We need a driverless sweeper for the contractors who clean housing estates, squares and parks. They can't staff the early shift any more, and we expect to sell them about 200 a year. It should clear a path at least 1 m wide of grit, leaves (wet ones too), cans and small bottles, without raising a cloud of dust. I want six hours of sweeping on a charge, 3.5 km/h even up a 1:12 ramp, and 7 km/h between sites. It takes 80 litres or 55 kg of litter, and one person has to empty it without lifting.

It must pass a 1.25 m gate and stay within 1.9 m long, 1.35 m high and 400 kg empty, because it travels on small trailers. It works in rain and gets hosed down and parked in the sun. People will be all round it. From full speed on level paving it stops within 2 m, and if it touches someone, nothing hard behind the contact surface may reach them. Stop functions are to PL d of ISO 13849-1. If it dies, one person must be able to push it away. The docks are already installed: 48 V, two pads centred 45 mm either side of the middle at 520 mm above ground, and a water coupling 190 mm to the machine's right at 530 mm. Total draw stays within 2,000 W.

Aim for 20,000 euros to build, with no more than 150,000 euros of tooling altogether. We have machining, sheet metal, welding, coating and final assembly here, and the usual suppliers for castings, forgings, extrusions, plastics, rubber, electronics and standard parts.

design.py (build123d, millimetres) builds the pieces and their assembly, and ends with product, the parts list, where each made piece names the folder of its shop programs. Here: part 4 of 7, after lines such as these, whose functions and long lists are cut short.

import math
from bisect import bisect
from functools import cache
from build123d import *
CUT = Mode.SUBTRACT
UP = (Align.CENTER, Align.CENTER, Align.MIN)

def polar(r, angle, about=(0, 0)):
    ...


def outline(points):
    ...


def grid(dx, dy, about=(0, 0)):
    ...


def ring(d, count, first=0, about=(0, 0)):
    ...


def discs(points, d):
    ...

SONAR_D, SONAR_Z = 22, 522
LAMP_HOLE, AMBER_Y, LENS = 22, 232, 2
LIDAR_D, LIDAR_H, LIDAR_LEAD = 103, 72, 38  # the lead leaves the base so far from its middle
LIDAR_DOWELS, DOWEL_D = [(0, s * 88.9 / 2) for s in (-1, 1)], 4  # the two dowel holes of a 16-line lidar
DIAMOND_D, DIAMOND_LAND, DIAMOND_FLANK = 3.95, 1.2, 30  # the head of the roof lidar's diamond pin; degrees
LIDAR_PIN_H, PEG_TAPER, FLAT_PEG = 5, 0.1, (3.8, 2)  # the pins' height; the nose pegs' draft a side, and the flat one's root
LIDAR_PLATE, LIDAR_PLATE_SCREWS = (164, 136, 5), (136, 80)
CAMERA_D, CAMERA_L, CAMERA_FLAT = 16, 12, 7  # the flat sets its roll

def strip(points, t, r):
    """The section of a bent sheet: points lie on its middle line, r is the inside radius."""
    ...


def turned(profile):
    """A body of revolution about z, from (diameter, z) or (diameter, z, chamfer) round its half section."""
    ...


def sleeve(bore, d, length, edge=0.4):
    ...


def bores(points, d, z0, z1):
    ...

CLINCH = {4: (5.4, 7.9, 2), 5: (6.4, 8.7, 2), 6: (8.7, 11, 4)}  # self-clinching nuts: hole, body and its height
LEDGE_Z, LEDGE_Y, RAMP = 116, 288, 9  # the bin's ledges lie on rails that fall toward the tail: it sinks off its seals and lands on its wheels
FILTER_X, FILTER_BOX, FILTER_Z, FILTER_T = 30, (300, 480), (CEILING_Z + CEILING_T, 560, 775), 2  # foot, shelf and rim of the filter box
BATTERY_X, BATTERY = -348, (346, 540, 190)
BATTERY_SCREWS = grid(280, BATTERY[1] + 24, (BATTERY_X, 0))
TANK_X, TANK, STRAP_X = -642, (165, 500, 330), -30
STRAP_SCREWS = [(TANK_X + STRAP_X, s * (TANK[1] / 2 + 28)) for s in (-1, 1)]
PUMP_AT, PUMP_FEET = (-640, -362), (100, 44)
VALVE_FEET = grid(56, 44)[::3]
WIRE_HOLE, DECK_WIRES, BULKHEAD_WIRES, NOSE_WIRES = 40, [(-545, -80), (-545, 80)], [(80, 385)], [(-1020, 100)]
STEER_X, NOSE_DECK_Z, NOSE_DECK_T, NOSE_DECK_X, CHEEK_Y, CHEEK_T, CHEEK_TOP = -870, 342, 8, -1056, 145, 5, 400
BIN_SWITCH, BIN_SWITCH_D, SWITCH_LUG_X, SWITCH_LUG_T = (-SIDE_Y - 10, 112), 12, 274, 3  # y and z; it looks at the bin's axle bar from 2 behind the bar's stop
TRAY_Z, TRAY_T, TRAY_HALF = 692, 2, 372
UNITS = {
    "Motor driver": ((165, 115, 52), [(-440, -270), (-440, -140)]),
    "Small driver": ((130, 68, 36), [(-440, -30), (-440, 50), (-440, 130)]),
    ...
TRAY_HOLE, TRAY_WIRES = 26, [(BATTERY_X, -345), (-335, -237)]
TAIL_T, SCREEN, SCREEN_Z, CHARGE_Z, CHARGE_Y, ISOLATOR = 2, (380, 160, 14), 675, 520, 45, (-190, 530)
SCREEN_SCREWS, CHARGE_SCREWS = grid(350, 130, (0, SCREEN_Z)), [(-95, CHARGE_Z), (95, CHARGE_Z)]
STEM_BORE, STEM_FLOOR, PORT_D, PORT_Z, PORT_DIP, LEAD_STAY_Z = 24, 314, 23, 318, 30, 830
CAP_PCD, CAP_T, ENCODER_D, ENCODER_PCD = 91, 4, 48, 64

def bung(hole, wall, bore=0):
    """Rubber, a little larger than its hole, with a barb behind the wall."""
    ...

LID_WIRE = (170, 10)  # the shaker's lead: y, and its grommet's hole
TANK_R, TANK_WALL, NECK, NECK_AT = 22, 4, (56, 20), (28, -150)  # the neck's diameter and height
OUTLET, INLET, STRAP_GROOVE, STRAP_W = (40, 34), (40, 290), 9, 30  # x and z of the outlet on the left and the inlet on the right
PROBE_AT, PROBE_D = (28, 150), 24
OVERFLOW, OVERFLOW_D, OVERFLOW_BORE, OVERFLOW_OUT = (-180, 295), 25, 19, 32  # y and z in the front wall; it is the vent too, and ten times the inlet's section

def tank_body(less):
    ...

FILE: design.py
def make_tank():
    with BuildPart() as tank:
        add(tank_body(0))
        add(tank_body(TANK_WALL), mode=CUT)
        add(bores([NECK_AT], NECK[0] - 16, TANK[2], TANK[2] + NECK[1]) + [Solid.make_cylinder(6, 8, Plane((x, s * (TANK[1] / 2 + 1), z), z_dir=(0, -s, 0))) for s, (x, z) in ((-1, OUTLET), (1, INLET))], mode=CUT)
        add(bores([PROBE_AT], PROBE_D, TANK[2] - 8, TANK[2]) + [Solid.make_cylinder(OVERFLOW_D / 2, 8, Plane((-TANK[0] / 2, *OVERFLOW), z_dir=(1, 0, 0)))], mode=CUT)
    return tank.part


def make_tank_strap():
    t, y, top = 1.5, TANK[1] / 2 + 0.9, TANK[2] - STRAP_GROOVE + 0.75
    with BuildPart() as strap:
        with BuildSketch(Plane.YZ):
            add(strip([(-y - 38, t / 2), (-y, t / 2), (-y, top), (y, top), (y, t / 2), (y + 38, t / 2)], t, 2))
        extrude(amount=STRAP_W / 2, both=True)
        add(bores([(0, y) for _, y in STRAP_SCREWS], 6.6, 0, t), mode=CUT)
    return strap.part


def make_tank_plug():
    return bung(NECK[0] - 16, TANK_WALL)


def make_overflow_elbow():
    """z points out of the tank, and x down."""
    with BuildPart() as elbow:
        add(bung(OVERFLOW_D, TANK_WALL))
        for d, start, mode in ((OVERFLOW_D, 0, Mode.ADD), (OVERFLOW_BORE, -TANK_WALL - 5, CUT)):
            with BuildLine(mode=Mode.PRIVATE) as path:
                FilletPolyline((0, 0, start), (0, 0, OVERFLOW_OUT), (45, 0, OVERFLOW_OUT), radius=18)
            with BuildSketch(Plane.XY.offset(start)):
                Circle(d / 2)
            sweep(path=path.line, mode=mode)
    return elbow.part


def make_level_probe():  # its two floats, for full and empty, are drawn at rest
    with BuildPart() as probe:
        add(bung(PROBE_D, TANK_WALL))
        add(bores([(0, 0)], 8, 14 - TANK[2], 14) + [part for z in (-70, 20 - TANK[2]) for part in bores([(0, 0)], PROBE_D - 3, z, z + 20)])
    return probe.part


def make_fill_valve():
    with BuildPart() as valve:
        Box(70, 58, 3, align=UP)
        add([Solid.make_cylinder(12, 76, Plane((-38, 0, 14), z_dir=(1, 0, 0))), Solid.make_box(30, 30, 36, Plane((-15, -15, 22)))])
        add(bores(VALVE_FEET, 4.5, 0, 3), mode=CUT)
    return valve.part


def make_tank_fitting():
    return turned([(6, -8), (11.5, -8), (13.6, -TANK_WALL - 0.5), (12.5, -TANK_WALL - 0.5), (12.5, 0), (20, 0), (20, 4), (9, 4), (9, 22), (6, 22)])


def make_fill_coupling():
    return turned([(6, -30), (9, -30), (9, -12), (22, -12), (22, 0), (28, 0), (28, 5), (17, 5), (17, 12), (13.5, 13), (13.5, 16), (16, 17), (16, 24, 1), (9, 24), (9, 0), (6, 0)])


def make_pump():
    with BuildPart() as pump:
        Box(PUMP_FEET[0] + 14, PUMP_FEET[1] + 14, 3, align=UP)
        add([Solid.make_cylinder(17, 75, Plane((-20, 0, 19), z_dir=(1, 0, 0))), Solid.make_box(34, 32, 40, Plane((-54, -16, 2)))])
        add(bores(grid(*PUMP_FEET), 4.5, 0, 3), mode=CUT)
    return pump.part


# ================================================================ bought electrics
def make_battery():
    with BuildPart() as pack:
        Box(*BATTERY, align=UP)
        fillet(pack.edges().filter_by(Axis.Z), 8)
        Box(310, BATTERY[1] + 48, 4, align=UP)
        with Locations((0, -BATTERY[1] / 2 - 10, 140)):
            Box(56, 20, 26)  # its two-pole plug
        add(bores([(x - BATTERY_X, y) for x, y in BATTERY_SCREWS], 6.6, 0, 4), mode=CUT)
    return pack.part


def unit(name):
    """A cased unit on a base with two screw holes, with ribs on top."""
    (length, width, height), _ = UNITS[name]
    with BuildPart() as case:
        Box(length, width, 3, align=UP)
        Box(length - 24, width, height, align=UP)
        with Locations((0, 0, height)):
            with GridLocations(0, 10, 1, int(width / 10) - 1):
                Box(length, 5, height / 4, mode=CUT)
        add(bores(grid(length - 12, width - 14)[::3], 4.5, 0, 3), mode=CUT)
    return case.part


def make_lidar_base():
    with BuildPart() as base:
        add(turned([(0, 0), (LIDAR_D, 0, 1), (LIDAR_D, 20), (0, 20)]))
        add(bores([(0, 0)], 6, 0, 9) + bores(LIDAR_DOWELS, DOWEL_D + 0.05, 0, 6), mode=CUT)
    return base.part


def make_lidar_window():
    return turned([(0, 20), (LIDAR_D - 2, 20), (LIDAR_D - 2, 58), (0, 58)])


def make_lidar_top():
    return turned([(0, 58), (LIDAR_D, 58), (LIDAR_D, LIDAR_H - 2, 2), (0, LIDAR_H)])


def make_camera():
    with BuildPart() as camera:
        add(turned([(0, -CAMERA_L), (CAMERA_D, -CAMERA_L), (CAMERA_D, 0), (11, 0), (7, 2), (0, 2.6)]))
        split(bisect_by=Plane.YZ.offset(CAMERA_FLAT), keep=Keep.BOTTOM)
    return camera.part


def make_sonar():
    return turned([(0, -20), (SONAR_D - 0.2, -20), (SONAR_D - 0.2, 0), (SONAR_D + 3, 0), (SONAR_D + 1, 2), (0, 2)])


def make_bin_switch():
    return turned([(0, -50), (BIN_SWITCH_D, -50, 1), (BIN_SWITCH_D, 0, 0.5), (0, 0)])


def make_lamp():
    return turned([(0, -22), (LAMP_HOLE - 0.2, -22), (LAMP_HOLE - 0.2, -1.5), (0, -1)])


def make_isolator():
    with BuildPart() as switch:
        add(turned([(0, -45), (20, -45), (20, -14), (22, -14), (22, 0), (44, 0), (44, 8), (0, 8)]))
        with Locations((0, 0, 8)):
            Box(10, 42, 16, align=UP)
    return switch.part


def make_antenna():
    return turned([(0, -14), (12, -14), (12, 0), (72, 0), (72, 12), (62, 27), (36, 36), (0, 39)])


def make_screen():
    with BuildPart() as screen:
        with BuildSketch():
            RectangleRounded(*SCREEN[:2], 10)
        extrude(amount=SCREEN[2])
        add(bores([(y, z - SCREEN_Z) for y, z in SCREEN_SCREWS], 4, 0, 9), mode=CUT)
    return screen.part


def make_encoder():
    with BuildPart() as encoder:
        with BuildSketch():
            SlotOverall(ENCODER_PCD + 12, ENCODER_D + 6, rotation=90)
            add(discs(ring(ENCODER_PCD, 2, 90), 4.5), mode=CUT)
        extrude(amount=3)
        add(bores([(0, 0)], ENCODER_D, -7, 12))
        Hole(STEM_BORE / 2 - 0.5)
    return encoder.part


# ================================================================ emergency stop button
STOP_D = 22  # threaded body in the hole
STOP_COLLAR = 29.5  # collar diameter
STOP_COLLAR_H = 11  # collar height
STOP_HEAD = 40  # mushroom head diameter
STOP_HEAD_H = 19  # head height
STOP_RISE = 39  # head's top above the panel, without a key
STOP_TRAVEL = 5  # travel to the latch
STOP_KEY_D = 0  # lock barrel in the head, 0 for twist release
STOP_PANEL = 2  # panel thickness that it is drawn for
STOP_MAX_PANEL = 5  # thickest panel
STOP_NUT = 29  # fixing ring diameter
STOP_NUT_H = 6  # fixing ring height
STOP_DEEP = 47  # depth behind the panel's front, without solder tabs
STOP_BLOCK_W = 10  # width of one contact block
STOP_BLOCK_L = 38  # length of the contact blocks
STOP_BLOCKS = 2  # contact blocks side by side
STOP_SCREW = 5.5  # head of a terminal screw, turned from behind (0: solder tabs)
STOP_TERM_W = 0  # solder tab's width (0: screw terminals)
STOP_TERM_T = 0  # solder tab's thickness
STOP_TERM_L = 0  # solder tab's length


def make_stop_body():
    with BuildPart() as body:
        Cylinder(STOP_COLLAR / 2, STOP_COLLAR_H, align=(Align.CENTER, Align.CENTER, Align.MIN))
        fillet(body.edges().group_by(Axis.Z)[-1], 1.2)
        Cylinder(STOP_D / 2, STOP_MAX_PANEL + STOP_NUT_H + 2, rotation=(180, 0, 0), align=(Align.CENTER, Align.CENTER, Align.MIN))
        with Locations((0, 0, STOP_COLLAR_H)):
            Cylinder(0.41 * STOP_D + 0.15, 2 * STOP_TRAVEL + 2, mode=Mode.SUBTRACT)  # the head's stem slides here
    return body.part


def make_stop_head():
    with BuildPart() as head:
        with Locations((0, 0, STOP_RISE - STOP_HEAD_H / 2)):
            Cylinder(STOP_HEAD / 2, STOP_HEAD_H)
        fillet(head.edges().group_by(Axis.Z)[-1], 0.5 * STOP_HEAD_H)
        fillet(head.edges().group_by(Axis.Z)[0], 1.5)
        with Locations((0, 0, STOP_COLLAR_H - 0.8)):
            Cylinder(0.41 * STOP_D, STOP_RISE - STOP_COLLAR_H - 2, align=(Align.CENTER, Align.CENTER, Align.MIN))
        if STOP_KEY_D:
            with Locations((0, 0, STOP_RISE - 1)):
                Cylinder(STOP_KEY_D / 2, 5, align=(Align.CENTER, Align.CENTER, Align.MIN))
            with Locations((0, 0, STOP_RISE + 4)):
                Box(2, 0.55 * STOP_KEY_D, 6, mode=Mode.SUBTRACT)  # keyway
        else:
            with BuildSketch(Plane.XY.offset(STOP_RISE)):  # arrows that show the way to turn
                for a in (0, 120, 240):
                    SlotArc(CenterArc((0, 0), 0.19 * STOP_HEAD, a, 60), 0.035 * STOP_HEAD)
                    with Locations(Location((0.19 * STOP_HEAD * math.cos(math.radians(a)), 0.19 * STOP_HEAD * math.sin(math.radians(a)), 0), (0, 0, a + 30))):
                        RegularPolygon(0.07 * STOP_HEAD, 3)
            extrude(amount=-0.7, mode=Mode.SUBTRACT)
    return head.part


def make_stop_nut():
    with BuildPart() as nut:
        with Locations((0, 0, -STOP_PANEL - STOP_NUT_H / 2)):
            Cylinder(STOP_NUT / 2, STOP_NUT_H)
            with PolarLocations(STOP_NUT / 2, 12):
                Cylinder(0.05 * STOP_NUT, STOP_NUT_H, mode=Mode.SUBTRACT)
            Cylinder(STOP_D / 2, STOP_NUT_H, mode=Mode.SUBTRACT)
    return nut.part


def make_stop_contacts():
    top = -STOP_MAX_PANEL - STOP_NUT_H - 2
    with BuildPart() as contacts:
        with Locations((0, 0, top - 3)):
            Box(STOP_COLLAR, STOP_COLLAR, 6)  # coupling on the body's end
        fillet(contacts.edges().filter_by(Axis.Z), 2)
        with Locations((0, 0, (top - 6 - STOP_DEEP) / 2)):
            with GridLocations(STOP_BLOCK_W, 0, STOP_BLOCKS, 1):
                Box(STOP_BLOCK_W - 0.3, STOP_BLOCK_L, STOP_DEEP + top - 6)
        if STOP_SCREW:
            with GridLocations(STOP_BLOCK_W, STOP_BLOCK_L, STOP_BLOCKS, 2):
                with Locations((0, 0, 8 - STOP_DEEP)):
                    Box(4.5, 12, 4.5, mode=Mode.SUBTRACT)  # the wire goes in at the block's end
            with GridLocations(STOP_BLOCK_W, STOP_BLOCK_L - 10, STOP_BLOCKS, 2):
                with Locations((0, 0, -STOP_DEEP)):
                    Cylinder(STOP_SCREW / 2 + 0.5, 6, mode=Mode.SUBTRACT)
                with Locations((0, 0, 2.2 - STOP_DEEP)):
                    Cylinder(STOP_SCREW / 2, 2.4)  # terminal screw, sunk
                with Locations((0, 0, 1 - STOP_DEEP)):
                    Box(STOP_SCREW, 1, 1.6, mode=Mode.SUBTRACT)
        else:
            with Locations((0, 0, -STOP_DEEP - STOP_TERM_L / 2)):
                with GridLocations(STOP_BLOCK_W, STOP_BLOCK_L - 1.6 * STOP_TERM_W, STOP_BLOCKS, 2):
                    Box(STOP_TERM_W, STOP_TERM_T, STOP_TERM_L)
    return contacts.part


# ================================================================ standard parts
def screw(standard, d, length):
    head, high = {"ISO4762": {4: (7, 4), 5: (8.5, 5), 6: (10, 6), 8: (13, 8)}, "ISO7380": {5: (9.5, 2.75), 6: (10.5, 3.3)}, "ISO7045": {3: (5.6, 2.4)}, "TAPPING": {4.2: (8, 3.5)}}[standard][d]
    crown = [(head, high, 0.4)] if standard == "ISO4762" else [(head, high / 5), (0.85 * head, 0.62 * high), (0.5 * head, high)]
    with BuildPart() as part:
        add(turned([(0, -length), (d, -length, 0.5), (d, 0), (head, 0), *crown, (0, high)]))
        with BuildSketch(Plane.XY.offset(high)):
            RegularPolygon(0.3 * head - 0.6 * (standard != "ISO4762"), 6)
        extrude(amount=-0.55 * high, mode=CUT)
    return part.part


def sems_screw():
    """M5 with a captive washer, whose face is the origin."""
    with BuildPart() as part:
        add([screw("ISO4762", 5, 9.5).moved(Pos(0, 0, 1.2)), washer(0, 15, 1.2)])
    return part.part


def star_knob(stud):
    """DIN 6336, 25 across, with an M5 stud."""
    with BuildPart() as knob:
        with BuildSketch(Plane.XY.offset(8)):
            Circle(12.5)
            add(discs(ring(28, 7), 7), mode=CUT)
        extrude(amount=8)
        add(turned([(0, -stud), (5, -stud, 0.5), (5, 0), (12, 0), (12, 8), (0, 8)]))
    return knob.part


def hexagon(flats, high, bore=0):
    with BuildPart() as part:
        with BuildSketch():
            RegularPolygon(flats / 2, 6, major_radius=False)
            if bore:
                Circle(bore / 2, mode=CUT)
        extrude(amount=high)
    return part.part


def lock_nut(d):
    flats, high, collar = {5: (8, 4.7, 6.2), 6: (10, 5.2, 7), 8: (13, 6.8, 9.2)}[d]
    with BuildPart() as nut:
        add(hexagon(flats, high, d))
        add(turned([(d, high), (0.94 * flats, high), (0.8 * flats, collar), (d, collar)]))
    return nut.part


def hex_bolt(d, length):
    with BuildPart() as bolt:
        add(hexagon(*{6: (10, 4), 8: (13, 5.3), 10: (16, 6.4)}[d]))
        add(turned([(0, -length), (d, -length, 0.6), (d, 0), (0, 0)]))
    return bolt.part


def washer(bore, d, t):
    return turned([(bore, 0), (d, 0), (d, t), (bore, t)])


def bearing_ring(bore, d, width, outer, rows=1):
    """The inner ring carries the row of balls; the outer one the seals, which close the gap."""
    shoulder, ball = bore + 0.32 * (d - bore), 0.145 * (d - bore)
    with BuildPart() as part:
        add(sleeve(shoulder + 0.2, d, width, 0.6) if outer else sleeve(bore, shoulder, width, 0.6))
        with Locations(*[(0, 0, width / 2 + (k - (rows - 1) / 2) * 2.3 * ball) for k in range(rows)]):
            Torus((bore + d) / 4, ball + 0.05 * outer, mode=CUT if outer else Mode.ADD)
    return part.part


def dowel(d, length):
    return turned([(0, 0), (d, 0, 0.5), (d, length, 0.5), (0, length)])


def make_diamond_pin():
    """A round shank, and a head that is relieved to two lands at +x and -x."""
    shank, r = LIDAR_PLATE[2], DIAMOND_D / 2
    reach = math.sqrt(r**2 - (DIAMOND_LAND / 2) ** 2)
    slope = math.tan(math.radians(DIAMOND_FLANK))
    waist = DIAMOND_LAND / 2 + reach * slope
    with BuildPart() as pin:
        add(turned([(0, 0), (DOWEL_D, 0, 0.5), (DOWEL_D, shank), (DIAMOND_D, shank), (DIAMOND_D, shank + LIDAR_PIN_H, 0.5), (0, shank + LIDAR_PIN_H)]))
        with BuildSketch(Plane.XY.offset(shank)):
            Circle(DOWEL_D)
            add(outline([(waist / slope, 0), (0, waist), (-waist / slope, 0), (0, -waist)]), mode=CUT)
        extrude(amount=LIDAR_PIN_H, mode=CUT)
    return pin.part


def spring_pin(d, length):
    with BuildPart() as pin:
        add(turned([(d - 3, 0), (d, 0, 0.7), (d, length, 0.7), (d - 3, length)]))
        with Locations((0, -d / 2, 0)):
            Box(1, d, length, align=UP, mode=CUT)
    return pin.part


def clinch_nut(d):
    shank, body, high = CLINCH[d]
    return turned([(d, -0.9), (shank, -0.9), (shank, 0), (body, 0), (body, high), (d, high)])


def set_screw(d, length):
    return turned([(0, -length), (d, -length, 0.6), (d, 0), (0, 0)])


def e_clip(groove, d, t):
    with BuildPart() as clip:
        add(washer(groove, d, t))
        with Locations((d / 2, 0, 0)):
            Box(d, 0.84 * groove, 3 * t, mode=CUT)
    return clip.part


def parallel_key(size, length):
    with BuildPart() as key:
        with BuildSketch(Plane.YZ):
            SlotOverall(length, size, rotation=90)
        extrude(amount=size)
    return key.part


def grommet(hole, wall):
    """Rubber, a little larger than its hole, with a barb behind the wall."""
    return turned([(hole - 5, -wall - 2), (hole - 0.6, -wall - 2), (hole + 1.4, -wall - 0.2), (hole + 0.4, -wall - 0.2), (hole + 0.4, 0), (hole + 5, 0), (hole + 5, 2, 0.5), (hole - 5, 2, 1)])


def make_cable_bush():
    return grommet(WIRE_HOLE, NOSE_DECK_T)


def make_tray_bush():
    return grommet(TRAY_HOLE, TRAY_T)


def make_grommet():
    return grommet(LID_WIRE[1], FILTER_T)


# ================================================================ where everything stands
X, Y, Z = Vector(1, 0, 0), Vector(0, 1, 0), Vector(0, 0, 1)
SIDES = (-1, 1)  # left, right
DOWNHILL = Vector(polar(1, -RAMP)[0], 0, polar(1, -RAMP)[1])  # along the bin's rails


def at(origin, z=Z, x=None):
    """A place whose z points along z."""
    return Plane(origin, x_dir=x if x is not None else Y if abs(Vector(z).X) > 0.99 else X, z_dir=z).location


def side(point, y, way=1, x=X):
    """A place at (x, z) and y, whose z points along y, or against it."""
    return at((point[0], y, point[1]), Y * way, x)


def upright(y, z, x, way=1):
    """A place on a plate that stands across the robot."""
    return at((x, y, z), X * way, Y * way)


def lying(points, z, way=1):
    return [at((*p, z), Z * way) for p in points]


def skin(planes, lift=0, way=1):
    return [at(p.origin + p.z_dir * lift, p.z_dir * way, p.x_dir) for p in planes]


def rod_place(base, angle, y, motor):
    """A push rod that hangs from base and points back along angle; motor: 1 or -1 for the side that its motor lies on."""
    (u, v), (m, n) = polar(-1, angle), polar(motor, angle - 90)
    return at((base[0], y, base[1]), (u, 0, v), (m, 0, n))


def slanted(point, y, angle):
    u, v = polar(1, angle)
    return side(point, y, -1, (u, 0, v))
